A hire company wants a remote-controlled tracked flail mower for its fleet. Its customers clear road banks, ditch edges and giant hogweed, and nobody should have to stand in the sap or on the slope to do it. Hire machines get bumped, overloaded and put away dirty. We'd build 150 a year, mid-priced. Cost matters, but a machine stuck in the yard hurts them more, so wearing parts must be changeable with ordinary tools.

It has to fit their trailers: 3.2 m long, 1.7 m wide, 1.3 m high and 1600 kg with full tanks. It must work on 45 degree banks on any heading, keep average ground pressure under 30 kPa and have 150 mm of clearance under the belly. It should cut at least 1.2 m wide, at heights from 40 to 80 mm. The head should follow ground that drops 100 mm below the tracks, and lift clear of a 300 mm stump. Speeds are 4 km/h mowing and 8 km/h travelling, with two hours of hard mowing on a tank. It should take in two-metre stems, yet hold stones back when traffic is near.

The fleet also owns other front attachments of up to 750 kg, and we want to lift those too. They use flat-face couplings to ISO 16028: size 19 for the main pair, size 10 for the drain and small functions. A stop on the machine, a stop on the transmitter or a lost signal must each stop the cutter and hold the machine where it stands, slope included. Guards round the engine and drive go to ISO 13857.

**Design reasoning**

## What the bank asks for

I plan for 1450 kg with fuel and oil. Straight up 45° the slope takes 1450 × 9.81 × sin 45° = 10.1 kN. Rolling resistance adds about 1 kN, so the tracks must pull 11.1 kN.

The other governing cases are a 750 kg attachment with the lift at its lowest, and both tracks pushing one end of the head against a stump.

## Choices that fix the layout

| Question | Chosen | Alternative, and why it loses |
|---|---|---|
| Track width | 250 mm on 1112 mm of ground: 14.2 kN / 0.556 m² = 26 kPa | 200 mm gives 32 kPa, over the limit |
| Power to the head | Closed hydraulic loop | A jointed shaft bends up to 36° at the lift pivot, too much for an ordinary joint running steadily, and gives other attachments no oil |
| Rotor motor | On top of the head, driving by belts; the guard stands 98 mm outside the side plate | On the rotor's end, its 205 mm body would stick out into trees and kerbs |
| Head suspension | Floats 10° each way on a lengthwise pin | Held rigid, a 5° cross-fall lifts one end of a 1350 mm cut by 118 mm, more than the tallest cut |

The engine lies lengthwise with its pumps ahead of it. The cooler is at the rear, away from the cutter, and the fuel tank is in the nose. A roll hoop 1140 mm high stands over the middle.

## Tracks that climb and hold

Each sprocket has 13 teeth at 72 mm pitch, so it moves the track 936 mm a turn, at a radius of 149 mm. A 300 cc wheel motor at 250 bar gives 1194 N m in theory and 1100 after losses. That is 7.4 kN a side and 14.8 kN together, against 11.1 needed. Its 10 cc pump delivers about 24 L/min, which gives 4.5 km/h; switching the motor to 150 cc gives 9 km/h at half the torque.

The spring-applied brakes hold 2000 N m each. The slope asks 10.1 × 0.149 / 2 = 0.75 kN m of each.

The recoil spring is preloaded to 15.2 kN, twice a track's rated pull, so reversing at that pull does not collapse it. At the motors' 1500 N m peak it gives about 17 of its 35 mm; whether the track then jumps teeth is to be tested. At its stop it pushes 25.6 kN, or 12.8 kN on each idler bearing. Letting out the grease cylinder moves the idler back 65 mm, enough to change a track.

## Lifting 750 kg

Two 50/30 cylinders lie between hull and tracks and pull on upright horns. At 180 bar each pulls 1257 mm² × 18 N/mm² = 22.6 kN. The shortest lever, 149 mm, comes at the bottom of travel and gives 6.7 kN m; I rate the lift at 6.4. After the lift frame's own weight, that raises 750 kg with its centre of mass up to 0.45 m ahead of the tool plate.

Each 40 mm lift pin sees 23 kN from cylinder and load, plus 23 kN if a stump stops one end of the head at the tracks' full rated push. At a 36 mm lever that is 46,000 × 36 / 6255 = 265 MPa, so the pins are 42CrMo4. Load-holding valves keep the load up. Work under a raised head needs a hold without oil: at full lift a 24 mm pin goes through each arm into the hull, 218 mm from the pivot. At the rated 6.4 kN m each takes 6400 / 0.218 / 2 = 14.7 kN. On a 22 mm lever that is 238 MPa, or 476 if one pin has it all, so these too are 42CrMo4. The hull's hole is 6 mm wider than the pin, so the arms need no aiming: they go up to their end, and sink about 1° onto the pins. When not in use, the pins are bolted into the arms further forward. For mowing, a float valve lets the head ride on its roller.

## The cutting head

A 28 cc motor takes 87 L/min and turns the rotor at 3000 rpm through three wedge belts, 1:1. The engine's 28.2 kW leaves about 160 bar here: 65 N m, or 20 kW. The hammer edges run at 47 m/s on a 300 mm circle.

Twenty hammers, each 96 mm wide, stand 66 mm apart, so the cuts overlap by 30 mm. They sit in opposite pairs over two whole turns, which cancels both force and couple. Each is about 0.65 kg and pulls 7.7 kN on its bolt. All bolts draw out toward the middle, so the end hammers also change in place.

Moving the height roller one 22 mm hole changes the cut by 22 × 730 / 530 = 30 mm, giving about 30, 60 and 90 mm.

A hydraulic flap opens the mouth for tall stems. Fifty chains at 27 mm pitch hang from a fixed tube below the shut flap; hung from the flap itself they could swing into the hammers.

## Pieces and how they are made

At 150 a year, plate is laser-cut, folded and welded, with no press tools.

| Pieces | Material | Process and what it asks |
|---|---|---|
| Hull, track frames, lift arms | S355, mostly 8 to 12 mm | Laser, fold, weld; slots locate the beams |
| Cross beams, sills, stands | S235 | Sawn tube, folded plate |
| Hood, cowl, electric box | DC01, 2 mm | Laser, fold, weld; 2 to 3 mm inside radii on most bends |
| Tanks | DC01, 2.5 mm | Two folded halves, TIG welded |
| Sprockets, idler discs, skids, wear skin | Wear steel 450 HB | Laser; flat, bolted or welded on |
| Track rollers | Ductile iron | Cast with a tapered waist, then turned |
| Hammers | 42CrMo4 | Investment cast and hardened; 3000 a year plus spares |
| Lift, lock, cylinder and float pins, idler axles, rotor stubs | 42CrMo4 | Turned |
| Cowl meshes | Stainless 304, 1 mm | Laser, riveted in |

Engine, pumps, motors, cylinders, valves, rubber tracks, bearings, cooler and radio set are bought.

## Hoses, wires and stopping

Hoses to the lift frame run in one sleeve a side, clamped so that they arch over the tracks. The coupler plates carry two size 19 couplings and one size 10 on the right, and four size 10 on the left. Two of those are spare for other tools, with no hoses leading to them yet.

The stop circuit has two channels, each with a contact of the stop button and one of the radio receiver. Either channel opens one of two relays in series. That shuts the fuel solenoid and all valves: the pumps centre and the brakes close.

A tilt sensor stops the machine at 55° while the head rides on the ground, and at 40° while the cylinders carry it.

## Building and servicing it

The order is hull and running gear, lift frame, battery, valves and fuel tank. Then the engine and pumps are lowered in as one unit, followed by oil tank, exhaust, and the cooler pack from the rear. Covers, electric box, hoop and hood come next, then tracks, and the head last.

The fan arch lifts off on six bolts with no hose undone, so the fan belt can be changed. The battery slides out through a rear hatch. A jack stud slides the head motor to slacken or tighten its belts.

## Check against the brief

| Target | Verdict |
|---|---|
| 3.2 × 1.7 × 1.3 m, 1600 kg | Size met: 2.90 × 1.52 × 1.14 m over the bolt heads. Mass not shown: 1450 kg is my plan, without spikes or winch; to be weighed with both and full tanks |
| Work at 45° | Brakes met, and pull straight up; steering on the bank loads one track more, which is still to be worked out. Tipping and engine oil supply to be tested. **Missed for grip on wet grass**: to hold there it must reach tan 45° = 1, more than rubber lugs promise. The tracks need steel spikes, their length and number to be found by trial, plus a winch if tests show slip. **Missed with the head carried**: cut-out at 40°, because I estimate tipping at 51° at full lift. A lift position sensor must allow a lower carry at 45°. Its height is to be worked out for each heading, as lowering the head also moves it forward; stumps it cannot clear must be driven round |
| 30 kPa, 150 mm | Met: 26 kPa average; 166 mm under the belly bolts. **Missed with a 750 kg attachment**: 30 kPa leaves 950 kg for the machine without its head, but my plan less a head of roughly 250 kg is 1200, which gives 34 kPa. That needs tracks about 300 mm wide, unless the hire company accepts it; to be weighed |
| 1.2 m cut, 40 to 80 mm | Width met: 1.35 m. **Missed for height setting**: about 30, 60 and 90 mm span the range, but 40 and 80 cannot be set. The brackets need closer holes, staggered to leave metal between them, unless the hire company accepts these steps |
| Drop 100, clear 300 mm | Clearance met on slopes up to 40° with the head level: 371 mm under the roller in its lowest hole. Tilted to its stop, one end would hang at about 265, but levelling springs pull the head back with 22 N m a degree. That end reaches 300 only at 6.7°, which takes 147 N m, or 20 kg of mud on it; to be tested on a cross slope with a dirty pin. Drop met with the tallest cut, which falls to about 50 mm there. With the other two the head noses down onto its skids before the roller touches, so their cut is to be tested |
| 4 and 8 km/h | Met on level ground: 4.5 and 9. Straight up 45° the tracks take 12 kW at 4 km/h, so the rotor cannot have its full 20: **missed there**. Would the hire company accept slower mowing uphill, or pay for a bigger engine? |
| Two hours a tank | Met by estimate: 28 L at 8.7 L/h is 3.2 h, or about 2.3 h across a 45° bank, where nearly 8 L lie out of the pick-up's reach |
| 750 kg attachments | Lift force met up to 0.45 m ahead of the plate. **Mounting missed**: the tool plate has only the mower's float boss and slots, so other attachments need an adapter, built to the fleet's mounts; its thickness and weight both shorten the 0.45 m. Balance and arm fatigue to be tested; each attachment needs its own tilt cut-out from that test, as 40° suits only the mower |
| Couplings | Sizes met. Of the small pairs one works, at the flap's 2 L/min; the spare one still needs a valve and hoses |
| Stops | Provided for all three cases; to be tested. **Missed for holding at 45° on wet grass**: the brakes hold the tracks, but without spikes these may slide |
| Tall stems, stones | Flap and chains provided; feeding stems past the fixed tube and stone throw to be tested |
| ISO 13857 | Met at the belt guard: 6 mm slots, 11 mm from the pulleys where 10 is asked. The fan belt's slots pass, at 8 mm wide and over 20 mm away. **Missed round the alternator**: its notch leaves a gap of up to 20 mm, or about 40 once the alternator swings out to tighten the belt, which runs 26 mm behind. A cover that follows the alternator must close it to 8 mm |
| Ordinary tools | Met for hammers, belts and tracks. Rotor, roller and idler bearings are press fits and need a puller or press: does the hire company's workshop have them, or must we supply exchange units? |
| 150 a year, middle price | Processes suit the volume; not costed, so bought parts and welding hours must be priced |

Known weak spots:
- The track passes 18 mm from the hoop's feet, where stems can pack. Deflectors must keep them out.
- The lift has no position sensor, so the operator judges height by eye.
- Lowered under power with the lock pins in, the lift cylinders add 2 × 35.3 kN × 0.242 m = 17.1 kN m to the rated 6.4. That is 874 MPa in each pin, past its yield of about 750. The lowering side needs a 40 bar relief, like the flap's: it leaves 3.8 kN m, and 380 MPa in all with both pins in. If one takes it all it sees 760, still past yield, so the pins must be thicker too. A bent pin must be replaced.
- The chain tube, struck mid-span at full rated push, sees 234 MPa with rigid ends but 468, past its yield, with free ones. It needs a heavier section that stays below yield even then, and a test.

## What holds up release

None of the changes asked for above is in the model that follows. The spikes, position sensor, relief for lowering, thicker lock pins, heavier chain tube, deflectors, attachment adapter and cut-outs, and alternator cover hold up its release, and so do the hire company's answers on uphill speed, ground pressure with attachments, cutting heights and bearing tools.

design.py (build123d, millimetres) builds the pieces and their assembly, and ends with product, the parts list, where each made piece names the folder of its shop programs. Its other words: bodies: what moves as one, the first standing still; joins: how the copies of a body hold; joints: a tree, each at 0 in the pose drawn; stops: copies that meet at the end of a range; loops: pins that close a linkage; couples: gears, screws, belts and cables; springs: their two ends; cables: drawn only; order: each copy with the way it comes from, and how far; show: about six seconds of the product at work; yearly: how many are made in a year; spec: the ratings, loads, sizes and flows of such a product; drives: what moves each axis; tools: tool points with their payload. Part 1 of 7:

FILE: design.py
import math
from functools import cache

from build123d import *


# x runs forward from the roll hoop, y to the left, z up from the ground. Of a pair, copy 1 is the right one.
SIDES = RIGHT, LEFT = (-1, 1)
X, Y, Z = Vector(1, 0, 0), Vector(0, 1, 0), Vector(0, 0, 1)
PITCH = {4: 0.7, 5: 0.8, 6: 1, 8: 1.25, 10: 1.5, 12: 1.75, 16: 2, 24: 3}  # ISO 261, coarse
CLEAR = {4: 4.5, 5: 5.5, 6: 6.6, 8: 9, 10: 11, 12: 13.5, 16: 17.5, 24: 26}  # ISO 273, medium
BOLT_HEADS = {5: (8, 5.4, 11.8), 6: (10, 6.6, 14.2), 8: (13, 8.1, 18), 10: (15, 9.2, 22.3), 12: (16, 11.5, 26.6)}  # DIN 6921: flats, height, flange
NUTS = {6: (10, 5.2), 8: (13, 6.8), 12: (18, 10.8), 24: (36, 21.5)}  # flats, height
WELD_NUTS = {6: (11, 5), 8: (14, 6.5)}  # DIN 929: flats, height
SINK_D = 26.9  # countersink for M12, ISO 10642
SLIP = 0.4  # play of a piece that is welded into a cut hole
SHIM_T = 1  # play on each side of what goes between welded walls; a shim, picked from 0.5 to 2, takes it up

# Tracks and wheels
TRACK_Y, TRACK_W, TRACK_LINKS, TRACK_PHASE = 525, 250, 48, 0.25
BELT_T, CORD, LUG_H, HORN_H = 28, 14, 30, 28  # carcass, depth of its cords, tread lugs, guide horns
SPROCKET, SPROCKET_R, SPROCKET_T, TEETH, TOOTH_H = (-635, 312), 135, 20, 13, 24
IDLER, IDLER_R, IDLER_RIM, IDLER_HUB = (602.5, 190), 132, 25, 124  # the cords are 48 pitches of 72 long
ROLLER_R, ROLLER_W, ROLLER_TREAD, ROLLER_WAIST, ROLLER_DRAFT = 62, 150, 28, 54, 8
ROLLER_Z = ROLLER_R + BELT_T + LUG_H
ROLLER_PITCH, FIRST_ROLLER, TOP_ROLLER = 200, 290, (-275, 398)
WHEELS = [(FIRST_ROLLER - k * ROLLER_PITCH, ROLLER_Z) for k in range(5)] + [TOP_ROLLER]
TRACK_PATH = [(*SPROCKET, SPROCKET_R), (*WHEELS[4], ROLLER_R), (*IDLER, IDLER_R), (*TOP_ROLLER, ROLLER_R)]
WHEEL_BEARING, WHEEL_SEAL = (25, 52, 15), (32, 52, 7)  # 6205 with C3 clearance, and its lip seal
SEAT_DEPTH, SLEEVE_L, AXLE_D = 24, 20, 30
IDLER_BEARING, CUP_W, CONE_W, IDLER_DEPTH = (25, 52, 16.25), 13, 15, 27  # 30205, back to back: each bears 33 kN at rest, and gets 12.8 at the recoil's stop
CUP_GRIP = 0.04  # the cups turn with the hub, and are pressed into P7 seats
RING_GRIP = 0.025  # the 6205s' outer rings turn with their rollers, and are pressed into N7 seats
BEARING_SHIM, CAP_SOCKET, CAP_HEAD = (25, 35, 0.5), 20, 38  # DIN 988 rings, picked for 0.05 of end play; a cap carries each end of the axle into its cheek
MOTOR_PILOT, MOTOR_FLANGE, MOTOR_FLANGE_T, MOTOR_PCD = 190, 250, 15, 220
MOTOR_PORTS = (-36, 0, 36, 70, -70)
MOTOR_TUBE = (250, 5)  # ties each travel motor's seat to the hull
HUB_PILOT, HUB_PCD, HUB_T, AXLE_WASHER = 92, 140, 18, (13, 37, 3)

# Track frames and tensioners
FRAME_GAP, OUTER_T, INNER_T = 174, 8, 12
FRAME_IN, FRAME_OUT = TRACK_Y - FRAME_GAP / 2, TRACK_Y + FRAME_GAP / 2
FRAME_OUTLINE = [(602, 122, 20), (642, 160, 20), (642, 250, 20), (607, 280, 20), (-165, 272, 15), (-245, 432, 25), (-305, 432, 25), (-355, 385, 20), (-490, 400, 8), (-490, 240, 15), (-543, 130), (-500, 112)]
HATCHES, HATCH_SIZE, HATCH_SCREWS = [(220, 212), (-212, 218)], (230, 70), 190
HATCH_BOLTS, NUT_WAYS = [(x + s * HATCH_SCREWS / 2, z) for x, z in HATCHES for s in SIDES], (-264, -176)  # behind the covers lie the grease valve and the spring rod's nuts
LAP_OUTLINE, LAP_T = [(-168, 260, 4), (-249, 426, 20), (-303, 426, 20), (-353, 379, 25), (-484, 393, 4), (-484, 260, 4)], 4
NAME_PLATE, NAME_PLATE_SIZE = (-400, 330), (120, 66)
TIE_EYES, TIE_EYE_W, TIE_EYE_H, TIE_EYE_D = [(440, 200), (-430, 200)], 76, 38, 16
FORK_GAP, CHEEK_T, CHEEK_H, BRIDGE_X, BRIDGE_T = 148, 12, 70, 425, 25
RAIL_X, RAIL_H, RAIL_PLAY, RECOIL = (400, 610), 16, 0.4, 35
RAIL_Y, RAIL_Z, KEEP_BOLTS = (FRAME_GAP - CHEEK_T) / 2, (CHEEK_H + RAIL_H) / 2 + RAIL_PLAY, (480, 512, 544)
ROD_Z, ROD_L = IDLER[1] + 28, 600  # the spring clears the rollers; the rod's tail is long enough to draw the free spring down with its nut
BRIDGE_CROWN = 24  # the bridge's rim above and beside the plunger's axis
ANCHORS, ANCHOR_T, ANCHOR_H = [(-230, ROD_Z), (-430, 270)], 20, 110
RECOIL_SPRING = dict(wire=22, outer=110, active_coils=11.75, free_length=446, fitted_length=395)  # hot-coiled and hardened; 15.2 kN, twice the track's rated pull, and 25.6 kN at the stop
SEAT_T, SEAT_SPIGOT = 10, 14
SPRING_X = ANCHORS[0][0] + ANCHOR_T + SEAT_T
SEAT_X = SPRING_X + RECOIL_SPRING["fitted_length"]
ADJUSTER, ADJUSTER_TAP = dict(outer=70, length=150, bore=50, rod=40), 30  # grease pumped in through the hatch tightens the track
LET_OUT, TAKE_UP = 65, 15  # let out, the track is 129 slack, and its horns need 84 to pass the idler; the rest of the stroke takes up wear

# Hull
HULL_Y, HULL_T, FLOOR_T = 280, 8, 8
HULL_IN = HULL_Y - HULL_T
HULL_REAR, HULL_NOSE, HULL_LOW, HULL_TOP, RAIL_TOP = -950, 640, 170, 500, 590
FLOOR_Z, RAIL_BOLT_Z, WINDOW_TOP = HULL_LOW + 8, 576, 565
BEAMS, BEAM_Z, BEAM = (-200, 300), 230, (100, 60, 5)
SILL_X, SILL, SILL_Z = (-940, -70), (50, 50, 6), 475
SILL_Y = HULL_Y + SILL[0]
BELLY_X, BELLY_SIZE, BELLY_BOLTS = (-490, 60), (380, 380), 340
STUB, STUB_Z, STUB_END = (100, 80, 6), 410, 370
PAD_Z, PAD_T, FOOT_T, FOOT = STUB_Z + STUB[1] / 2, 12, 10, (124, 78)

# Roll hoop and lamp
HOOP_Y, HOOP_TOP, HOOP_R, HOOP_TUBE = 360, 1140, 120, (40, 50, 4)
HOOP_LOW, FOOT_Y = PAD_Z + PAD_T + FOOT_T, HOOP_Y - 17  # the feet end with the hoop's legs, 18 from the tracks
FOOT_BOLTS = [(x, y) for x in (-46, 46) for y in (-23, 19)]
LAMP_L, LAMP_Z, TAB = 350, 1072, (30, 42, 4)
TAB_HOLE = HOOP_TOP - HOOP_TUBE[0] - LAMP_Z
HOOP_INLET_Z, LAMP_LEAD_Y = 600, 140

# Engine, pumps and tanks
CRANK_Z, BELL_X, FAN_X, FAN_Z, FAN_D = 450, -190, (-778, -748), 715, 360
BELL_D, BELL_SPIGOT, BELL_PCD = 356, 314.3, 333.4  # SAE 5 flywheel housing
SPIGOT_L, FLYWHEEL_PILOT, PILOT_PLAY = 4, 241.3, 0.05  # SAE 7.5 flywheel; the pilots centre plate, pumps and coupling on the crankshaft
SAE_B_PILOT, SAE_B_BOLTS, SAE_A_PILOT, SAE_A_BOLTS = 101.6, 146, 82.55, 106.4  # SAE J744 flanges
COUPLING_PCD, COUPLING_HOLES = 222.25, 8  # bolt circle of the flywheel, SAE J620 size 7.5, tapped M8
PUMP_PLATE_T, PUMP_L, PUMP_R, FLYWHEEL_X = 12, 165, 75, -245
PLATE_VENTS = 280  # six holes on this circle vent the flywheel housing, and hold the plate on the mill
PUMP_X = BELL_X + PUMP_PLATE_T
PUMP_END = PUMP_X + 3 * PUMP_L
ENGINE_FEET, SHELF_Z, SHELF_T, MOUNT_H, ENGINE_FOOT_T = [(x, s * 235) for s in SIDES for x in (-510, -250)], 440, 10, 40, 12
TAIL_FEET, TAIL_T, TAIL_Z = [(BEAMS[1], s * 150) for s in SIDES], 5, BEAM_Z + BEAM[1] / 2 + PAD_T + MOUNT_H
TAIL_BOLTS = [(BEAMS[1], s * 25) for s in SIDES]
TANK_Y, TANK_T = 257, 2.5
BOSS_L = HULL_IN - SHIM_T - TANK_Y
FUEL_TANK, OIL_TANK = (422, 622, 275, 560), (100, 400, 555, 715)  # rear, front, bottom, top
TANK_BOLTS = [(455, 480), (590, 480), (130, RAIL_BOLT_Z), (370, RAIL_BOLT_Z)]
NECKS, NECK_D, NECK_H = [(500, 150, FUEL_TANK[3]), (170, 120, OIL_TANK[3]), (170, -90, OIL_TANK[3])], 56, 30
PORTS, PORT_HOLE, PORT_H = [(FUEL_TANK[0], 190, 310), (FUEL_TANK[0], 190, 520), (OIL_TANK[0], -130, 590)], 24, 16
DRAINS, SENDERS, SIGHT_GLASS = [(470, -150, FUEL_TANK[2]), (380, -195, OIL_TANK[2])], [(520, -120, FUEL_TANK[3]), (330, -120, OIL_TANK[3])], (OIL_TANK[1], 80, 685)  # fuel, then oil
SUCTION, SUCTION_PIPE, SUCTION_L = (OIL_TANK[0], 150, 586), (38, 2), 144  # 45 L/min, drawn from the middle of the floor for steep slopes
CASE_DRAIN, HOSE_PORT, HOSE_PORT_IN, FITTING_L = (OIL_TANK[0], -72, 605), (33, 40, 45), 6, 50  # ISO 6149 port M33 x 2: thread, spigot, outside
BREATHERS = [(x, s * 222, top) for rear, front, _, top in (FUEL_TANK, OIL_TANK) for x in (rear + 25, front - 25) for s in SIDES]  # one in each corner: on any slope the lower ones shut and the highest breathes
BATTERY, BATTERY_POSTS, BATTERY_PAD, TRAY_Z, STRAP_BOLT = (175, 242, 190), (-58, 92), (40, 220, 3), 272, 150  # size L2, its posts just behind the hatch
BATTERY_X = HULL_REAR + FLOOR_T + BATTERY[0] / 2 + 0.5
BATTERY_WAY, HATCH_SILL, BATTERY_HATCH_Y, BATTERY_HATCH_BOLTS = 168, TRAY_Z + 12, 190, [(s * 179, z) for s in SIDES for z in (310, 430)]  # it slides out backward, under the cooler
VALVE_BOLTS = [(-160, 420), (-90, 420)]
MUFFLER, MUFFLER_X, MUFFLER_D, SHIELD_R, SHIELD_T = (-240, 925), (-665, -275), 140, 85, 1.5
SHIELD_BOLTS = [(-610, 900), (-320, 900)]
EXHAUST, EXHAUST_BOLTS = (-470, -128, 790), (-48, 48)
TAIL_PIPE, TAIL_PIPE_D, TAIL_PIPE_TOP = (-590, -112, 895), 40, 1020  # rises between shield and air cleaner into free air
MUFFLER_STAY_X, MUFFLER_STAY_T, HEAD_STAY_BOLTS, CAN_STAY_BOLTS = -305, 5, [(-78, 755), (-30, 755)], [(MUFFLER[0] + s * 22, 826) for s in SIDES]
ALTERNATOR, POWER_RELAYS = (-205, 640), [(x, -110, 668) for x in (-375, -335)]
CLEANER, CLEANER_X, CLEANER_D, CLEANER_FOOT_Z = (115, 925), (-500, -255), 160, 838
CLEANER_BOLTS, INTAKE_Y, INTAKE_Z, AIR_INLET, GOVERNOR = (-470, -390), 170, 740, (-646, 128, 778), (-655, 186, 722)
OIL_FILTER, FUEL_FILTER = (-425, 552), (-345, 245)
COOLER_X, COOLER_Y, COOLER_Z, CORE_FRONT = (-930, -760), 250, (510, 950), -820  # its frame reaches forward round the fan
AIR_WAY_Y, AIR_WAY_Z, COOLER_SEAL, COOLER_CAP = 207, (555, 905), (20, 26), (-825, 120)  # the seal's width and free thickness
WATER_IN, WATER_OUT, THERMOSTAT, WATER_PUMP_X, SPIGOT_X = (-708, 178, 928), (228, 538), (-708, 70, 818), -645, -732
COOLER_MOUNTS, HORN = [(s * 232, z) for s in SIDES for z in (540, 920)], (-875, 865)

# Guards, cowl, hood and electric box
ARCH_X, ARCH_T, ARCH_TOP, ARCH_SHOULDER, ARCH_FLAT = (-785, -681), 3, 972, 880, 250
FAN_GAP, SHROUD_BOLTS = 10, [(s * 228, z) for s in SIDES for z in (660, 860)]  # two thirds of the blades stand behind the shroud; the engine's mounts let them move by 4
FAN_GUARD_X, FAN_GUARD_Z, ENGINE_GAP = ARCH_X[1] - ARCH_T, 616, 7  # guard and bulkhead stand between belt and engine bay, and meet at that height
GUARD_SLOT, GUARD_PITCH = (8, 40), (12, 45)  # 23 from the belt, where ISO 13857 asks 20 for such slots
OIL_WAYS, HORN_LEAD, BATTERY_WAYS = [(-228, 535), (232, 585)], (-306, 590), [(-262, 520), (200, 450)]
STAY_W, STAY_BOLTS = 140, [(s * 40, ARCH_TOP + 22) for s in SIDES]
SILL_BOLTS = (-762, -712, -620, -490, -350)
GUARD_T, LOWER_GUARD, UPPER_GUARD = 2, (-677, -255, 455, 655), (-677, -320, 661, 835)
GUARD_POSTS, HEAD_SIDE = [(-607, 768), (-383, 724), (-383, 702)], 100
SKIN_T, MESH_T, MESH_SLOT, MESH_PITCH = 2, 1, (4, 14), (7, 17)
COWL_Y, COWL_REAR_Y, COWL_FRAME_T = 285, 235, 6
COWL_FRONT = HULL_REAR - COWL_FRAME_T
COWL_PROFILE = [(COWL_FRONT, 1019), (-982, 1045), (-1180, 1045), (-1250, 955), (-1250, 720), (-1060, 482), (COWL_FRONT, 482)]
COWL_CORNER = [(-1222, 991), (-1222, 685)]
TOP_WINDOW = [(-232, 92, 10), (232, 92, 10), (240, 55, 8), (195, 24, 8), (-195, 24, 8), (-240, 55, 8)]
REAR_WINDOW = [(-200, 748, 14), (200, 748, 14), (200, 928, 14), (-200, 928, 14)]
SIDE_WINDOW = [(-1000, 760, 12), (-1000, 995, 10), (-1020, 1015, 10), (-1165, 1015, 10), (-1192, 980, 10), (-1192, 860, 12), (-1120, 760, 12)]
TOP_RIVETS = [(y, 101) for y in (-200, 0, 200)] + [(y, 15) for y in (-170, 0, 170)]
REAR_RIVETS = [(y, z) for y in (-170, 0, 170) for z in (738, 938)]
SIDE_RIVETS = [(-990, 790), (-990, 975), (-1090, 1025), (-1202, 965), (-1202, 875), (-1070, 750)]
COWL_BOLTS, COWL_BOLT_Z, COWL_HINGES, HINGE_D = (-252, -214, 214, 252), 462, (600, 900), 16
SOCKET_H, DISC_SPRING = 25, (8.2, 16, 1.9)  # a locknut on each pin keeps the cowl on, and squeezes two nested disc springs from 2.15: their 2 kN hold it open with 8 N m in all
COWL_PIVOT, COWL_LATCH, LATCH_REACH = (COWL_FRONT, COWL_Y + HINGE_D / 2), (-222, 984), 25
COWL_OPEN = 180 - math.degrees(math.atan2(SILL_Y - COWL_PIVOT[1], SILL_X[0] - COWL_FRONT) - math.asin(HINGE_D / 2 / math.hypot(SILL_Y - COWL_PIVOT[1], SILL_X[0] - COWL_FRONT)))
HOOD_REAR, HOOD_NOSE, HOOD_Y, HOOD_TOP_Y = 35, 555, 300, 205
HOOD_TOP, HOOD_CREASE, HOOD_LOW, HOOD_FALL, HOOD_CHIN = 905, 812, 598, 16, 612
HOOD_PIVOT, HOOD_PIVOT_D, HOOD_OPEN, BULKHEAD_X = (592, 620), 18, 100, 40
HOOD_LATCH, LATCH_ARM_T = (-84, 318, WINDOW_TOP + LATCH_REACH - 0.5), 4  # keyed from above, behind the hoop's left leg; its cam goes under the hull's rail, which loads it along its shaft
BOX_X, BOX_Y, BOX_Z, STAND_T = (-216, -4), 240, (707, 913), 4
BOX_MID, STAND_Y, STAND_BOLTS = sum(BOX_X) / 2, HULL_IN - SHIM_T, (-185, -35)
BOX_BOLTS = [(x, s * 215) for s in SIDES for x in (-175, -45)]
LID_SCREWS, CLINCH_D = [(-20, s * 150) for s in SIDES], 6.4
DISPLAY, DISPLAY_SCREWS, ISOLATOR = (-105, 818), [(x, z) for x in (-52, 52) for z in (-42, 42)], (-138, 858)
STOP_BUTTON, KEY_SWITCH, BEACON, AERIAL, PANEL_HOLE = (-135, 10), (-110, -140), (-62, -20), (-62, 130), 22.3
BOARD_AT, BOARD, BOARD_CORNER, BOARD_T, BOARD_HOLES, STANDOFF_D, STANDOFF_H = (-110, -140), (150, 100), 3, 1.6, [(x, y) for x in (-69, 69) for y in (-44, 44)], 7.1, 10
MAIN_FUSE_AT, FUSE_PEG, FUSE_PEG_D = (32, -30), (1.25, 6.4), 2.4  # the ATO fuse holder on the board, and its locating peg
RECEIVER_AT, CONTROLLER_AT, TILT_AT, UNIT_SCREWS = (-110, 10), (-110, 100), (-110, 180), (130, 130, 60)
GROMMET, WATER_GROMMET, LEAD_GROMMET, HOOP_GROMMET = (30, 24, ARCH_T), (44, 38, ARCH_T), (18, 12, ARCH_T), (20, 14, HOOP_TUBE[2])  # hole, bore, panel
GLANDS, GLAND_D, GLAND_PITCH, BATTERY_LEAD, HARNESS = [(-180, -60), (-180, 168), (-40, 168), (-40, -60)], 32, 13, 11, 7  # each seals and grips two leads
SEAL_T, SEAL_GAP = 3, 2  # the lid's foam seal, free and squeezed
TERMINALS = dict(key=(-48, RIGHT), stop=(-24, RIGHT), radio=(2, RIGHT), supply=(40, RIGHT), engine=(-55, LEFT), valves=(-37.5, LEFT), controller=(-9.5, LEFT), lamp=(24, LEFT), horn=(46, LEFT))  # along the board's long edges

# Lift
LIFT_PIVOT, LIFT_RANGE = (520, 230), (-25, 36)  # the cylinders' stroke: the rotor goes 230 under and 500 over its middle working height
RAM_Y, RAM_BASE, RAM_EYE, ARM_T, ARM_GAP = 322, (120, 462), (670, 420), 12, 36
ARM_YS = (RAM_Y - (ARM_GAP + ARM_T) / 2, RAM_Y + (ARM_GAP + ARM_T) / 2)
LIFT_RAM = dict(bore=50, rod=30, stroke=220, closed=408, pin=20, eye=34)
PIVOT_D, PIVOT_BUSH, BOSS_D, PIVOT_PCD = 40, (40, 44, 30), 76, 58
HULL_BOSS_Y, ARM_BOSS_Y = (226, 286), (286.5, 358)
RAM_BUSH, SPRING_Y, LIFT_CHAIN = (20, 23, 12), 371, (6, 24, 22, 8)  # chain: wire, pitch, width, links
LOCK_AT, LOCK_HOLE, LOCK_STOW, LOCK_PIN, LOCK_BOLT = (580, 440), 30, (820, 247), (24, 86, 64, 8), 22  # at full lift the pins go over the tracks, through the arms and into the hull; drawn stowed. Pin: diameter, length, head, its thickness
TOOL_X, TOOL_T, TOOL_Y, TOOL_Z, CROSS_TUBE = 902, 12, 358, (200, 456), (50, 50, 4)
COUPLER_X, COUPLER_T, ARM_TOP = 780, 8, 450
COUPLERS = [(y, z) for z in (570, 518) for y in (338, 386)]  # on the left
MAIN_COUPLERS, DRAIN_COUPLER = [(344, 588), (408, 560)], (348, 518)  # on the right, 70 apart for fingers and spanner
MAIN_COUPLING, SMALL_COUPLING, BULKHEAD_NUT = dict(d=47, thread=36, tail=42), dict(d=34, thread=24, tail=26), (46, 10)  # ISO 16028 sizes 19 and 10; the large tail's bore is 22
MAIN_ELBOW, SMALL_ELBOW, ELBOW_TURN = dict(thread=36, flats=41, ferrule=36, leg=68), dict(thread=24, flats=30, ferrule=20, leg=45), 45  # they lead the hoses outward
SLEEVE_D, HOSE_CLAMP_X, HOSE_CLAMP_W, CLAMP_WALL, CLAMP_EAR = {RIGHT: 60, LEFT: 30}, 115, 20, 6, 14  # the hoses to the lift frame run in a sleeve on each side
HOSE_SHELF_Z, HOSE_SHELF_T, HOSE_SHELF_RISE, HOSE_REACH, HOSE_YAW = 492, 5, 17, 57, 61  # a clamp aims each sleeve up and outward, over the track
FLOAT_Y, FLOAT_Z, FLOAT_RANGE, FLOAT_BOSS_L, GUIDE_Y, GUIDE_D = -92, 330, 10, 130, 150, 30  # 7 left of the centre of mass of the head, whose drive is on the right
FLOAT_ROOT_D, FLOAT_FILLET, FLOAT_WELD = 70, 3, 9  # the pin carries the head's pitching moment: its root in the mount plate, the radius at its shoulder, the leg of the weld round it
GUIDES = [(FLOAT_Y + s * GUIDE_Y, FLOAT_Z) for s in SIDES]
GUIDE_SPIGOT, GUIDE_PAD, FLOAT_WASHER, FLOAT_SCREWS = 22, (50, 20), (70, 8), [(-10, 0), (10, 0)]  # the spigots bear the stops' blows; the washer keeps the head on its pin
LEVEL_TOP, LEVEL_LOW, LEVEL_HOOKS = (815, 376, 434), (994, 496, 317), (16, 16)
EYE_W, EYE_T, EYE_HOLE, EYE_ALONG = 40, 8, 24, 36  # the upper eyes are turned so that the springs pull along their faces

# Flail head
MOUNT_X, MOUNT_T, MOUNT_Y, MOUNT_Z = TOOL_X + TOOL_T + 0.5, 12, 320, (225, 430)
WEB_YS = (-290, 290, *[FLOAT_Y + s * (FLOAT_ROOT_D / 2 + FLOAT_WELD + 5) for s in SIDES])  # the inner two, beside the float pin's weld
HEAD_IN, HEAD_T, SHELL_T = 685, 8, 4
HEAD_OUT = HEAD_IN + HEAD_T
SHELL = [(965, 235), (965, 285), (1025, 300), (1120, 440), (1190, 480), (1362, 480)]
HEAD_OUTLINE = [(955, 150, 8), (1020, 150), (1020, 180, 14), (1080, 180, 14), (1080, 150), (1400, 165, 200), (1560, 198, 100), (1638, 250, 30), (1644, 395, 30), (1600, 440, 30), (1440, 462, 30), (1412, 506, 24), (1170, 494, 40), (1095, 450, 40), (1010, 318, 30), (955, 300, 10)]
SKID_OUTLINE = [(1125, 138, 20), (1400, 150, 200), (1565, 185, 100), (1648, 242, 35), (1654, 398, 35), (1604, 448, 35), (1510, 455, 30), (1462, 330, 60), (1470, 232, 30), (1340, 186, 80), (1125, 188, 15)]
SKID_BOLTS, WEAR_BOLTS = [(1165, 172), (1520, 235), (1545, 405)], (-560, -160, 160, 560)
ROTOR, ROTOR_D, ROTOR_W, ROTOR_TUBE, ROTOR_END = (1250, 295), 300, 1350, (127, 6), 678
FLAILS, FLAIL_W, FLAIL_R, FLAIL_TURN, FLAIL_EYE, LUG_T = 20, 96, 88, 72, 36, 10  # opposite pairs in two whole turns, so that neither force nor couple is left over
FLAIL_BUSH = (12.3, 20, FLAIL_EYE + 2)
DISC_Y, DISC_T, STUB_FLANGE_T, STUB_PCD, STUB_PILOT = 600, 15, 14, 76, 40
ROTOR_BEARING, INNER_SEAL, OUTER_SEAL, BEARING_Y = (40, 80, 23), (50, 72, 8), (50, 80, 10), 657  # 22208, which aligns itself by 1.5 degrees
ROTOR_JOURNAL = ROTOR_BEARING[0] + 0.015  # the inner rings turn with the rotor, and are pressed onto m5 journals
IDLE_BEARING_Y = BEARING_Y + 1.5  # the left bearing floats in its seat
HOUSING_D, HOUSING_FLANGE, HOUSING_T, HOUSING_PCD, HOUSING_BOLTS, HOUSING_Y = 105, 168, 12, 140, 6, 645
HOUSING_NOSE, NIPPLE_ANGLE, EXTENSION_L = 8, 30, 25  # the drive side's nose carries its outer seal; each housing is greased through its flange, that one from outside the guard
BELT_ANGLE, BELT_CENTRES, PULLEY_D, PULLEY_W, PULLEY_Y, GROOVE_PITCH = 137, 280, 140, 63, 717, 19  # three XPB 1000 belts
PULLEY_BORE, PULLEY_SEAT, PULLEY_HUB, KEYWAY_R, KEY = 35, 34.93, 43, 20.8, (10, 8, 32)  # DIN 6885 key
MOTOR_AT = (ROTOR[0] + BELT_CENTRES * math.cos(math.radians(BELT_ANGLE)), ROTOR[1] + BELT_CENTRES * math.sin(math.radians(BELT_ANGLE)))
MOTOR_PLATE_R, MOTOR_PLATE_T, MOTOR_PLATE_BOLTS = 63, 12, [(u, v) for u in (-40, 40) for v in (-60, 60)]
BELT_TRAVEL, JACK, JACK_T, JACK_TAP, JACK_L = (-22, 18), (84, 40), 8, 14, 80  # the motor slides in to take the belts on by hand, and out as they wear
BELT_GUARD_R, BELT_GUARD_Y, BELT_POSTS = 100, 789, [(-135, v) for v in (-32, 32)]
BELT_VENT_W, BELT_VENT_D = 6, 8  # the guard's slots and middle holes keep a finger from pulleys and end bolts, to ISO 13857
HEIGHT_ROLLER, HEIGHT_TUBE, HEIGHT_TUBE_END, HEIGHT_END, HEIGHT_STEP = (1050, 150), (139.7, 4), 666, 670, 22
BRACKET_BOLTS = [(995, 235), (1060, 235)]
FLAP_PIVOT, FLAP_RANGE, FLAP_T, BAR_D, RIB_T = (1392, 480), 92, 3, 20, 8
FLAP = [(1378, 486), (1362, 580), (1370, 655), (1415, 667)]
FLAP_Y, FLAP_RIBS = HEAD_IN - 1 - RIB_T, (-230, 230)
FORK_Y = FLAP_RIBS[1] + RIB_T + 3
HINGE_STRIP_X, HINGE_STRIP_BOLT_X, RIB_EYE_R = (1322, FLAP_PIVOT[0] - BAR_D / 2 - 1), 1342, 17.5  # the strip closes the shell up to the hinge bar
FLAP_RAM_BASE, FLAP_RAM_EYE, FLAP_LUG_Y = (1000, 480), (1325, 540), 17
FLAP_RAM = dict(bore=32, rod=20, stroke=130, closed=330, pin=16, eye=24)
RUBBER_T, STRIP, STRIP_BOLTS, SKIRT_Z = 5, (1340, 30, 3), range(-625, 626, 250), (90, 272)
STRIP_Z, CURTAIN_CHAIN, CHAINS, CHAIN_PITCH = SKIRT_Z[1] - 17, (6, 42, 24, 3), 50, 27
CHAIN_BAR, CHAIN_TUBE, COMB_T, CHAIN_ROD_D = (1605, 362), (50, 50, 5), 4, 10  # the bar bears the tracks' whole push
COMB_Z = CHAIN_BAR[1] - CHAIN_TUBE[1] / 2 - CURTAIN_CHAIN[0] - CHAIN_ROD_D - 0.5
CHAIN_ROD, CURTAIN = (CHAIN_BAR[0], COMB_Z + CHAIN_ROD_D / 2), [(k - (CHAINS - 1) / 2) * CHAIN_PITCH for k in range(CHAINS)]


# ---------------------------------------------------------------- drawing aids

def at(x, y, z, way=Z, turn=0):
    """A place whose z axis points along way."""
    way = Vector(way).normalized()
    return Plane((x, y, z), Y if abs(way.X) > 0.99 else X - way * way.X, way).location * Rot(0, 0, turn)


def polar(radius, angle, centre=(0, 0)):
    return (centre[0] + radius * math.cos(math.radians(angle)), centre[1] + radius * math.sin(math.radians(angle)))


def ring(pcd, count, start=0, centre=(0, 0)):
    return [polar(pcd / 2, start + 360 * k / count, centre) for k in range(count)]


def bearing_of(a, b):
    return math.degrees(math.atan2(b[1] - a[1], b[0] - a[0]))


def swung(point, pivot, angle):
    return polar(math.dist(point, pivot), bearing_of(pivot, point) + angle, pivot)


def polygon(points, radii):
    """A flat face through the points, each corner rounded by its radius."""
    corners = []
    for k, (p, r) in enumerate(zip(points, radii)):
        u, v = (points[k - 1] - p).normalized(), (points[(k + 1) % len(points)] - p).normalized()
        half = math.radians(u.get_angle(v)) / 2
        corners.append((p + u * r / math.tan(half), p + (u + v).normalized() * (r / math.sin(half) - r), p + v * r / math.tan(half)) if r else (p,))
    edges = []
    for corner, following in zip(corners, corners[1:] + corners[:1]):
        edges += [Edge.make_three_point_arc(*corner)] if len(corner) > 1 else []
        edges.append(Edge.make_line(corner[-1], following[0]))
    return Face(Wire(edges))


def profile(corners):
    """A face from corners (x, y) or (x, y, radius)."""
    face = polygon([Vector(c[0], c[1]) for c in corners], [c[2] if len(c) > 2 else 0 for c in corners])
    return face if face.normal_at().Z > 0 else -face


def outline(*corners, mode=Mode.ADD):
    add(profile(corners), mode=mode)


def tangents(circles):
    """Where a band that runs anticlockwise round circles (x, y, radius) leaves each, as an angle."""
    return [bearing_of(a, b) - math.degrees(math.acos((a[2] - b[2]) / math.dist(a[:2], b[:2]))) for a, b in zip(circles, circles[1:] + circles[:1])]


def band(circles, grow=0):
    """The closed path of that band."""
    leaves, edges = tangents(circles), []
    for k, (c, following) in enumerate(zip(circles, circles[1:] + circles[:1])):
        start, end = leaves[k - 1], leaves[k - 1] + (leaves[k] - leaves[k - 1]) % 360
        edges.append(Edge.make_three_point_arc(*(polar(c[2] + grow, a, c) for a in (start, (start + end) / 2, end))))
        edges.append(Edge.make_line(polar(c[2] + grow, end, c), polar(following[2] + grow, end, following)))
    return Wire(edges)


def wrap(*circles, grow=0, mode=Mode.ADD):
    add(Face(band(list(circles), grow)), mode=mode)


def holes(d, *places):
    with Locations(*places):
        Circle(d / 2, mode=Mode.SUBTRACT)


def window(x0, x1, y0, y1, radius):
    with Locations(((x0 + x1) / 2, (y0 + y1) / 2)):
        RectangleRounded(x1 - x0, y1 - y0, radius, mode=Mode.SUBTRACT)


def rod(d, place, length, mode=Mode.ADD):
    add(Solid.make_cylinder(d / 2, length).moved(place), mode=mode)


def bore(d, depth, *places):
    """Holes that run from each place against its z axis, as a screw does."""
    add([Solid.make_cylinder(d / 2, depth).moved(p * Pos(0, 0, -depth)) for p in places], mode=Mode.SUBTRACT)


def tapped(d, depth, *places):
    """Blind threads, with the core hole three pitches deeper."""
    core, floor = (d - PITCH[d]) / 2, -depth - 3 * PITCH[d]
    face = Plane.XZ * profile([(0, 0), (d / 2, 0), (d / 2, -depth), (core, -depth), (core, floor), (0, floor - 0.6 * core)])
    add([Solid.revolve(face, 360, Axis.Z).moved(p) for p in places], mode=Mode.SUBTRACT)


def block(x0, x1, y0, y1, z0, z1, radius=0, mode=Mode.ADD):
    box = Solid.make_box(x1 - x0, y1 - y0, z1 - z0, Plane((x0, y0, z0)))
    add(box.fillet(radius, box.edges()) if radius else box, mode=mode)


def hexagon(flats, place, length, mode=Mode.ADD):
    add(Solid.extrude(profile(ring(flats / math.cos(math.pi / 6), 6)), Z * length).moved(place), mode=mode)


def elbow(d, start, corner, end):
    """A cast bend of that diameter."""
    a, b, c = Vector(start), Vector(corner), Vector(end)
    u, v, r = (a - b).normalized(), (c - b).normalized(), 0.6 * d
    path = Wire([Edge.make_line(a, b + u * r), Edge.make_tangent_arc(b + u * r, -u, b + v * r), Edge.make_line(b + v * r, c)])
    add(Solid.sweep(Face(Wire.make_circle(d / 2, Plane(a, z_dir=u))), path))


def tube_profile(inner, outer, length, edge=0.5):
    """Half the section of a bush, with its edges broken."""
    a, b = inner / 2, outer / 2
    outline((a + edge, 0), (b - edge, 0), (b, edge), (b, length - edge), (b - edge, length), (a + edge, length), (a, length - edge), (a, edge))


def folded(t, radius, inward, *panels):
    """Sheet of thickness t, folded with that inside radius. Each panel is one face of the sheet as corners (x, y, z) or (x, y, z, radius),
    drawn sharp, and shares an edge with an earlier one. The metal lies on the side of the first panel that inward points to."""
    points = [[Vector(*c[:3]) for c in panel] for panel in panels]
    edges = [list(zip(p, p[1:] + p[:1])) for p in points]
    normals = [sum((a.cross(b) for a, b in e), Vector()).normalized() for e in edges]
    into = [[n.cross(b - a).normalized() for a, b in e] for n, e in zip(normals, edges)]
    metal = [normals[0] * math.copysign(1, normals[0].dot(Vector(inward)))]
    setback, bends = [[0] * len(e) for e in edges], []
    for i in range(1, len(panels)):
        j, m, k = next((j, m, k) for j in range(i) for m, (a, b) in enumerate(edges[j]) for k, (c, d) in enumerate(edges[i])
                       if all((p - a).length + (p - b).length - (b - a).length < 1e-6 for p in (c, d, (c + d) / 2)) or ((a + b - c - d).length < 1e-6 and (b - a).cross(d - c).length < 1e-3))
        u, v = into[j][m], into[i][k]
        angle, hollow = math.pi - math.acos(u.dot(v)), (v - u * u.dot(v)).normalized()
        outside = metal[j].dot(hollow) > 0
        metal.append((u - v * u.dot(v)).normalized() * (1 if outside else -1))
        reach = radius + t * outside
        setback[j][m] = setback[i][k] = reach * math.tan(angle / 2)
        bends.append((j, m, i, k, angle, hollow, reach))
    trimmed = []
    for p, ways, back in zip(points, into, setback):
        cosines = [ways[k - 1].dot(ways[k]) for k in range(len(p))]
        trimmed.append([q + (ways[k - 1] * (back[k - 1] - c * back[k]) + ways[k] * (back[k] - c * back[k - 1])) / (1 - c * c) for k, (q, c) in enumerate(zip(p, cosines))])
    solids = [Solid.extrude(polygon(p, [c[3] if len(c) > 3 else 0 for c in panel]), way * t) for p, panel, way in zip(trimmed, panels, metal)]
    for j, m, i, k, angle, hollow, reach in bends:
        start, along = trimmed[j][m], hollow.cross(into[j][m])
        spans = [sorted((trimmed[f][(e + n) % len(trimmed[f])] - start).dot(along) for n in (0, 1)) for f, e in ((j, m), (i, k))]
        a, b = start + along * max(s[0] for s in spans), start + along * min(s[1] for s in spans)
        solids.append(Solid.revolve(polygon([a, b, b + metal[j] * t, a + metal[j] * t], [0] * 4), math.degrees(angle), Axis(a + hollow * reach, along)))
    return solids[0].fuse(*solids[1:])


def across(section, y0, y1):
    """Panels of a strip whose section (x, z) runs from y0 to y1."""
    return [[(a[0], y0, a[1]), (b[0], y0, b[1]), (b[0], y1, b[1]), (a[0], y1, a[1])] for a, b in zip(section, section[1:])]


def lengthwise(section, x0, x1):
    """Panels of a strip whose section (y, z) runs from x0 to x1."""
    return [[(x0, *a), (x0, *b), (x1, *b), (x1, *a)] for a, b in zip(section, section[1:])]


def on_slope(a, b):
    """The plane of a panel from a to b (x, z): its x runs across the machine, its y from a toward b, its z out of the top or rear."""
    up = Vector(b[0] - a[0], 0, b[1] - a[1]).normalized()
    return Plane((a[0], 0, a[1]), -Y, up.cross(Y))


def box_section(w, h, wall):
    RectangleRounded(w, h, 2 * wall)
    RectangleRounded(w - 2 * wall, h - 2 * wall, wall, mode=Mode.SUBTRACT)


# ---------------------------------------------------------------- standard parts

@cache
def make_bolt(d, length):
    flats, head, flange = BOLT_HEADS[d]
    with BuildPart() as bolt:
        with BuildSketch(Plane.XZ):
            outline((0, -length), (0.42 * d, -length), (d / 2, 0.08 * d - length), (d / 2, 0), (flange / 2, 0), (flange / 2, 0.15 * d), (0, 0.42 * head))
        revolve(axis=Axis.Z)
        hexagon(flats, Pos(0, 0, 0.1), head - 0.1)
    return bolt.part


@cache
def make_screw(d, length, kind):
    head = {"cap": [(d / 2, 0), (0.8 * d, 0), (0.8 * d, 0.9 * d), (0.7 * d, d), (0, d)],
            "button": [(d / 2, 0), (0.95 * d, 0), (0.95 * d, 0.1 * d), (0.7 * d, 0.38 * d), (0.35 * d, 0.55 * d), (0, 0.55 * d)],
            "countersunk": [(d / 2, -0.62 * d), (1.12 * d, 0), (0, 0)],
            "set": [(d / 2, 0), (0, 0)]}[kind]
    with BuildPart() as screw:
        with BuildSketch(Plane.XZ):
            outline((0, -length), (0.42 * d, -length), (d / 2, 0.08 * d - length), *head)
        revolve(axis=Axis.Z)
        hexagon(0.8 * d if kind == "cap" else 0.5 * d, Pos(0, 0, head[-1][1] - 0.4 * d), d, Mode.SUBTRACT)
    return screw.part


@cache
def make_nut(d, kind):
    flats, height = NUTS[d][0], d / 2 if kind == "thin" else NUTS[d][1]
    with BuildPart() as nut:
        hexagon(flats, Pos(), height)
        if kind == "lock":
            with Locations((0, 0, height + 0.15 * d)):
                Cone(0.47 * flats, 0.4 * flats, 0.3 * d)
        Cylinder(d / 2, 4 * d, mode=Mode.SUBTRACT)
    return nut.part


@cache
def make_bush(inner, outer, length):
    with BuildPart() as bush:
        with BuildSketch(Plane.XZ):
            tube_profile(inner, outer, length, min(0.3, length / 5))
        revolve(axis=Axis.Z)
    return bush.part


def make_inner_ring(d, outer, width):
    return make_bush(d, d + 0.32 * (outer - d), width)


def make_outer_ring(d, outer, width):
    return make_bush(d + 0.32 * (outer - d) + 0.2, outer, width)


@cache
def make_seal(d, outer, width):
    with BuildPart() as seal:
        with BuildSketch(Plane.XZ):
            outline((d / 2, 2), (d / 2 + 1.5, 0), (d / 2 + 3, 0), (d / 2 + 3, width - 2), (outer / 2 - 2, width - 2), (outer / 2 - 2, 0), (outer / 2, 0), (outer / 2, width), (d / 2 + 1.5, width))
        revolve(axis=Axis.Z)
    return seal.part


def make_threaded_rod(d, length):
    with BuildPart() as stud:
        rod(d, Pos(0, 0, -length), length)
    return stud.part


def make_rivet():
    grip = SKIN_T + MESH_T
    with BuildPart() as rivet:
        with BuildSketch(Plane.XZ):
            outline((0, 1.7), (2.5, 1.4), (4.2, 0.6), (4.2, 0), (2, 0), (2, -grip), (2.9, -grip), (2.2, -grip - 4), (0, -grip - 4))
        revolve(axis=Axis.Z)
    return rivet.part


@cache
def make_chain(wire, pitch, width, links):
    """Hangs down -z from the inside of its first link, which lies in the xz plane."""
    with BuildPart() as link:
        with BuildSketch(Plane.XZ):
            SlotOverall(pitch + 2 * wire, width, rotation=90)
            SlotOverall(pitch, width - 2 * wire, rotation=90, mode=Mode.SUBTRACT)
        extrude(amount=wire / 2, both=True)
        chamfer([e for e in link.edges() if abs(e.center().Y) > 1], 0.29 * wire)
    return Part([Location((0, 0, -pitch / 2 - k * (pitch - 0.2)), (0, 0, 90 * (k % 2))) * link.part.solid() for k in range(links)])


def make_rubber_mount(d, height, thread, stud):
    with BuildPart() as mount:
        with BuildSketch(Plane.XZ):
            outline((0, -stud), (thread / 2, -stud), (thread / 2, 0), (d / 2, 0), (d / 2, 2.5), (d / 2 - 2, height / 2), (d / 2, height - 2.5), (d / 2, height), (thread / 2, height), (thread / 2, height - 1.4 * thread), (0, height - 1.4 * thread))
        revolve(axis=Axis.Z)
    return mount.part


def coil(wire, outer, fitted_length, **_):
    with BuildPart() as spring:
        with BuildSketch():
            Circle(outer / 2)
            Circle(outer / 2 - wire, mode=Mode.SUBTRACT)
        extrude(amount=fitted_length)
    return spring.part


def ram_eye(x, way, pin, eye):
    """An eye with two flats, between which a cross bolt goes through it and its pin."""
    flat = pin + 2
    rod(2 * pin + 6, at(x, -eye / 2, 0, Y), eye)
    block(min(x, x + way * 36), max(x, x + way * 36), -eye / 2 + 2, eye / 2 - 2, -0.7 * pin, 0.7 * pin)
    for low in (flat, -flat - 2):
        block(x - pin, x + pin, -eye, eye, low, low + 2, mode=Mode.SUBTRACT)
    bore(pin + 0.1, eye, at(x, eye / 2, 0, Y))
    bore(CLEAR[6], 2 * flat, at(x, 0, flat))


def make_ram_barrel(bore, rod, stroke, closed, pin, eye):
    outer, front = bore / 2 + 5, closed - 42
    with BuildPart() as barrel:
        with BuildSketch():
            outline((34, 0), (34, outer - 3), (37, outer), (front - 2, outer), (front, outer - 2), (front, rod / 2 + 0.05), (85 + stroke, rod / 2 + 0.05), (85 + stroke, bore / 2), (50, bore / 2), (50, 0))
        revolve(axis=Axis.X)
        with Locations((60, 0, outer + 5), (80 + stroke, 0, outer + 5)):
            Box(24, 22, 16)  # port blocks with their valves
        ram_eye(0, 1, pin, eye)
    return barrel.part


def make_ram_rod(bore, rod, stroke, closed, pin, eye):
    with BuildPart() as piston:
        with BuildSketch():
            outline((50, 0), (50, bore / 2 - 0.05), (85, bore / 2 - 0.05), (85, rod / 2), (closed - 26, rod / 2), (closed - 26, 0))
        revolve(axis=Axis.X)
        ram_eye(closed, -1, pin, eye)
    return piston.part


# ---------------------------------------------------------------- undercarriage

def make_track():
    cords, places = band(TRACK_PATH, CORD), []
    for k in range(2 * TRACK_LINKS):
        point, way = (f((k / 2 + TRACK_PHASE) / TRACK_LINKS) for f in (cords.position_at, cords.tangent_at))
        places.append(Plane(point, way, way.cross(Z)).location)
    face = BELT_T - CORD
    with BuildPart() as lug:
        for z, half in ((face - 8, 19), (face + LUG_H, 7)):
            with BuildSketch(Plane.XY.offset(z)):
                outline((10 - half, 16), (10 + half, 16), (half - 10, TRACK_W / 2 - 1), (-half - 10, TRACK_W / 2 - 1))
        loft(ruled=True)
    with BuildPart() as horn:
        for z, size in ((4 - CORD, (30, 26)), (-CORD - HORN_H, (14, 14))):
            with BuildSketch(Plane.XY.offset(z)):
                with Locations((0, 30)):
                    Rectangle(*size)
        loft(ruled=True)
    with BuildPart() as track:
        with BuildSketch():
            wrap(*TRACK_PATH, grow=BELT_T)
            wrap(*TRACK_PATH, mode=Mode.SUBTRACT)
        extrude(amount=TRACK_W / 2, both=True)
        add([p * lug.part for p in places[1::2]] + [p * mirror_of(lug.part) for p in places[::2]] + [p * h for p in places[1::2] for h in (horn.part, mirror_of(horn.part))])
        add([Solid.make_box(40, 28, 44, Plane((-20, -14, -22))).moved(p) for p in places[::2]], mode=Mode.SUBTRACT)  # windows between the steel cores
        block(-TRACK_Y * 2, TRACK_Y * 2, -LUG_H, 0, -TRACK_W, TRACK_W, mode=Mode.SUBTRACT)  # the ground presses the corner of a lug flat
    return track.part


def mirror_of(part):
    return part.mirror(Plane.XZ)


def make_sprocket():
    root, tip = SPROCKET_R - 0.1, SPROCKET_R + TOOTH_H
    with BuildPart() as sprocket:
        with BuildSketch():
            Circle(root)
            with PolarLocations(0, TEETH):
                outline((root - 6, -19), (tip, -6, 4), (tip, 6, 4), (root - 6, 19))
            holes(HUB_PILOT + 0.3, (0, 0))
            holes(CLEAR[12], *ring(HUB_PCD, 5))
        extrude(amount=SPROCKET_T / 2, both=True)
    return sprocket.part


def make_travel_motor():
    """Stands on its flange's face; the brake end points to -z."""
    with BuildPart() as case:
        with BuildSketch(Plane.XZ):
            outline((0, -205), (78, -205), (88, -195), (88, -140), (MOTOR_PILOT / 2, -135), (MOTOR_PILOT / 2, 0), (MOTOR_FLANGE / 2, 0), (MOTOR_FLANGE / 2, MOTOR_FLANGE_T),
                    (84, MOTOR_FLANGE_T), (75, 57), (30.05, 57), (30.05, -40), (0, -40))
        revolve(axis=Axis.Z)
        for y in MOTOR_PORTS:
            hexagon(27, at(-12, y, -217, X), 45)  # elbows of the two work ports, the brake's port and the two case drains, of which the upper is used
        bore(CLEAR[12], MOTOR_FLANGE_T, *[at(x, y, MOTOR_FLANGE_T) for x, y in ring(MOTOR_PCD, 8, 22.5)])
    return case.part


def make_travel_hub():
    face = (FRAME_GAP - SPROCKET_T) / 2
    with BuildPart() as hub:
        with BuildSketch(Plane.XZ):
            outline((0, -39.5), (30, -39.5), (30, face - HUB_T), (90, face - HUB_T), (90, face), (HUB_PILOT / 2, face), (HUB_PILOT / 2, face + 62, 8), (22, face + 62), (20, face + 56), (0, face + 56))
        revolve(axis=Axis.Z)
        bore(12, HUB_T, *[at(x, y, face) for x, y in ring(HUB_PCD, 5)])
    return hub.part


def wheel_bore(width, depth, grip):
    """Half the bore of a wheel: the way for the axle, then the seat of bearing and seal."""
    seat = (WHEEL_BEARING[1] - grip) / 2
    return [(22, 0), (22, width / 2 - depth), (seat, width / 2 - depth), (seat, width / 2 - 1), (seat + 0.6, width / 2)]


def make_track_roller():
    end, inner = ROLLER_W / 2, ROLLER_W / 2 - ROLLER_TREAD
    with BuildPart() as roller:
        with BuildSketch(Plane.XZ):
            outline(*wheel_bore(ROLLER_W, SEAT_DEPTH, RING_GRIP), (ROLLER_R - 2, end), (ROLLER_R, end - 2), (ROLLER_R, inner), (ROLLER_WAIST / 2, inner - ROLLER_DRAFT, 8), (ROLLER_WAIST / 2, 0))
            mirror(about=Plane.XZ)
        revolve(axis=Axis.Z)
    return roller.part


def make_idler_hub():
    end = IDLER_HUB / 2
    with BuildPart() as hub:
        with BuildSketch(Plane.XZ):
            outline(*wheel_bore(IDLER_HUB, IDLER_DEPTH, CUP_GRIP), (37, end), (38, end - 1), (38, 0))
            mirror(about=Plane.XZ)
        revolve(axis=Axis.Z)
    return hub.part


def make_idler_disc():
    with BuildPart() as disc:
        with BuildSketch():
            Circle(IDLER_R)
            holes(76 + SLIP, (0, 0))
            holes(44, *ring(164, 6))
        extrude(amount=IDLER_RIM / 2, both=True)
    return disc.part


def axle(shoulder, end):
    journal = WHEEL_BEARING[0] / 2
    with BuildPart() as shaft:
        with BuildSketch(Plane.XZ):
            outline((0, 0), (AXLE_D / 2, 0), (AXLE_D / 2, shoulder), (journal, shoulder), (journal, end - 1), (journal - 1, end), (0, end))
            mirror(about=Plane.XZ)
        revolve(axis=Axis.Z)
        tapped(12, 26, at(0, 0, end), at(0, 0, -end, -Z))
    return shaft.part


def make_roller_axle():
    half = FRAME_GAP / 2 - SHIM_T
    return axle(half - SLEEVE_L - WHEEL_BEARING[2], half - 0.3)  # the sleeves stand proud, so that the bolts clamp the bearings


IDLER_SEAT = IDLER_HUB / 2 - IDLER_DEPTH
CAP_Y = IDLER_SEAT + IDLER_BEARING[2]
CAP_L, CONE_FRONT = FORK_GAP / 2 + CHEEK_T - CAP_Y, IDLER_BEARING[2] - CONE_W


def make_idler_axle():
    return axle(IDLER_SEAT + CONE_FRONT - BEARING_SHIM[2], CAP_Y + CAP_SOCKET - 0.75)


def make_idler_cup():
    r = IDLER_BEARING[1] / 2
    with BuildPart() as cup:
        with BuildSketch(Plane.XZ):
            outline((19.3, 0), (r, 0, 1), (r, CUP_W), (23, CUP_W))
        revolve(axis=Axis.Z)
    return cup.part

def make_idler_cone():
    r, back = IDLER_BEARING[0] / 2, IDLER_BEARING[2]
    with BuildPart() as cone:
        with BuildSketch(Plane.XZ):
            outline((r, CONE_FRONT), (19.55, CONE_FRONT), (22.9, CUP_W), (19, CUP_W + 0.5), (19, back), (r, back, 1))
        revolve(axis=Axis.Z)
    return cone.part


def idler_cap_blank():
    socket, land, head = IDLER_BEARING[0] / 2 + 0.02, WHEEL_SEAL[0] / 2 - 0.02, CAP_HEAD / 2
    with BuildPart() as cap:
        with BuildSketch(Plane.XZ):
            outline((0, CAP_SOCKET), (socket, CAP_SOCKET), (socket, 0.5), (socket + 0.5, 0), (land - 0.6, 0), (land, 1.5), (land, CAP_L - head + land), (head, CAP_L), (0, CAP_L))
        revolve(axis=Axis.Z)
    return cap.part


def make_idler_cap():
    """Goes through the cheek and the seal, over the axle's end and against the bearing. It bears the load, and its screw only clamps."""
    blank = idler_cap_blank()
    with BuildPart() as cap:
        add(blank)
        with Locations((0, 0, CAP_L)):
            CounterSinkHole(CLEAR[12] / 2, SINK_D / 2, counter_sink_angle=90)
    return cap.part


def make_seal_sleeve():
    with BuildPart() as sleeve:
        with BuildSketch(Plane.XZ):
            tube_profile(WHEEL_BEARING[0] + 0.1, WHEEL_SEAL[0], SLEEVE_L)
        revolve(axis=Axis.Z)
    return sleeve.part


def shim(d, radius):
    """Slotted for a bolt of that size; it is pushed in by its tail, which points along x."""
    with BuildPart() as leaf:
        with BuildSketch():
            wrap((0, 0, radius), (2 * radius - 6, 0, 8))
            with Locations((-radius, 0)):
                SlotCenterToCenter(2 * radius, CLEAR[d], mode=Mode.SUBTRACT)
        extrude(amount=SHIM_T)
    return leaf.part


def make_axle_shim():
    return shim(12, 17)


def make_tank_shim():
    return shim(8, 11)


def make_motor_tube():
    return round_tube(*MOTOR_TUBE, (FRAME_IN - INNER_T - HULL_Y) / 2)


def frame_outline():
    outline(*FRAME_OUTLINE)
    with Locations(*WHEELS[:5]):
        Circle(38)


def name_plate_holes(x=0, z=0):
    return [(x + s * (NAME_PLATE_SIZE[0] / 2 - 9), z) for s in SIDES]


def make_outer_frame_plate():
    with BuildPart() as plate:
        with BuildSketch(Plane.XZ):
            frame_outline()
            holes(CLEAR[12], *WHEELS)
            holes(28, IDLER)  # way to the idler's screw
            with Locations(HATCHES[0]):
                SlotOverall(150, 60, mode=Mode.SUBTRACT)
            holes(52, *[(x, HATCHES[1][1]) for x in NUT_WAYS])
            holes(8, *HATCH_BOLTS)
            holes(5, *name_plate_holes(*NAME_PLATE))
            holes(CLEAR[8], *[(x, IDLER[1] - RAIL_Z) for x in KEEP_BOLTS])
        extrude(amount=OUTER_T / 2, both=True)
    return plate.part


def make_lap_plate():
    """Stiffens the outer plate where it rises to the top roller."""
    with BuildPart() as plate:
        with BuildSketch(Plane.XZ):
            outline(*LAP_OUTLINE)
            holes(AXLE_WASHER[1] + 3, TOP_ROLLER)
            holes(CLEAR[5], *name_plate_holes(*NAME_PLATE))
        extrude(amount=LAP_T / 2, both=True)
    return plate.part


def make_inner_frame_plate():
    with BuildPart() as plate:
        with BuildSketch(Plane.XZ):
            frame_outline()
            wrap((*SPROCKET, SPROCKET_R - 6), (*WHEELS[4], 30), (*TOP_ROLLER, 28))
            holes(CLEAR[12], *WHEELS)
            holes(28, IDLER)
            holes(MOTOR_PILOT + 0.5, SPROCKET)
            holes(12, *ring(MOTOR_PCD, 8, 22.5, SPROCKET))
        extrude(amount=INNER_T / 2, both=True)
    return plate.part


def make_frame_roof():
    half = FRAME_GAP / 2
    with BuildPart() as roof:
        add(folded(4, 6, -Z, *lengthwise([(-half, 268), (0, 300), (half, 268)], -160, 430)))
    return roof.part


def make_frame_anchor():
    with BuildPart() as anchor:
        with BuildSketch(Plane.YZ):
            outline((-FRAME_GAP / 2, -40, 3), (FRAME_GAP / 2, -40, 3), (FRAME_GAP / 2, ANCHOR_H - 40, 3), (-FRAME_GAP / 2, ANCHOR_H - 40, 3))
            holes(CLEAR[24], (0, 0))
        extrude(amount=ANCHOR_T)
    return anchor.part


def make_fork_rail():
    with BuildPart() as rail:
        with BuildSketch(Plane.XZ):
            RectangleRounded(RAIL_X[1] - RAIL_X[0], RAIL_H, 2)
        extrude(amount=CHEEK_T / 2, both=True)
    return rail.part


def make_keep_rail():
    """The lower outer rail, which is bolted on."""
    blank = make_fork_rail()
    with BuildPart() as rail:
        add(blank)
        bore(8, CHEEK_T, *[at(x - sum(RAIL_X) / 2, CHEEK_T / 2, 0, Y) for x in KEEP_BOLTS])
    return rail.part


def cheek_blank(hole):
    rear, half = BRIDGE_X - IDLER[0] - 8, CHEEK_H / 2
    with BuildPart() as cheek:
        with BuildSketch():
            outline((rear, -half, 5), (half, -half, 15), (half, half, 15), (rear, half, 5))
            holes(hole, (0, 0))
        extrude(amount=CHEEK_T)
    return cheek.part


def make_fork_cheek():
    blank = cheek_blank(WHEEL_SEAL[0])
    with BuildPart() as cheek:
        add(blank)
        with Locations((0, 0, CHEEK_T)):
            CounterSinkHole(WHEEL_SEAL[0] / 2, CAP_HEAD / 2, counter_sink_angle=90)
    return cheek.part
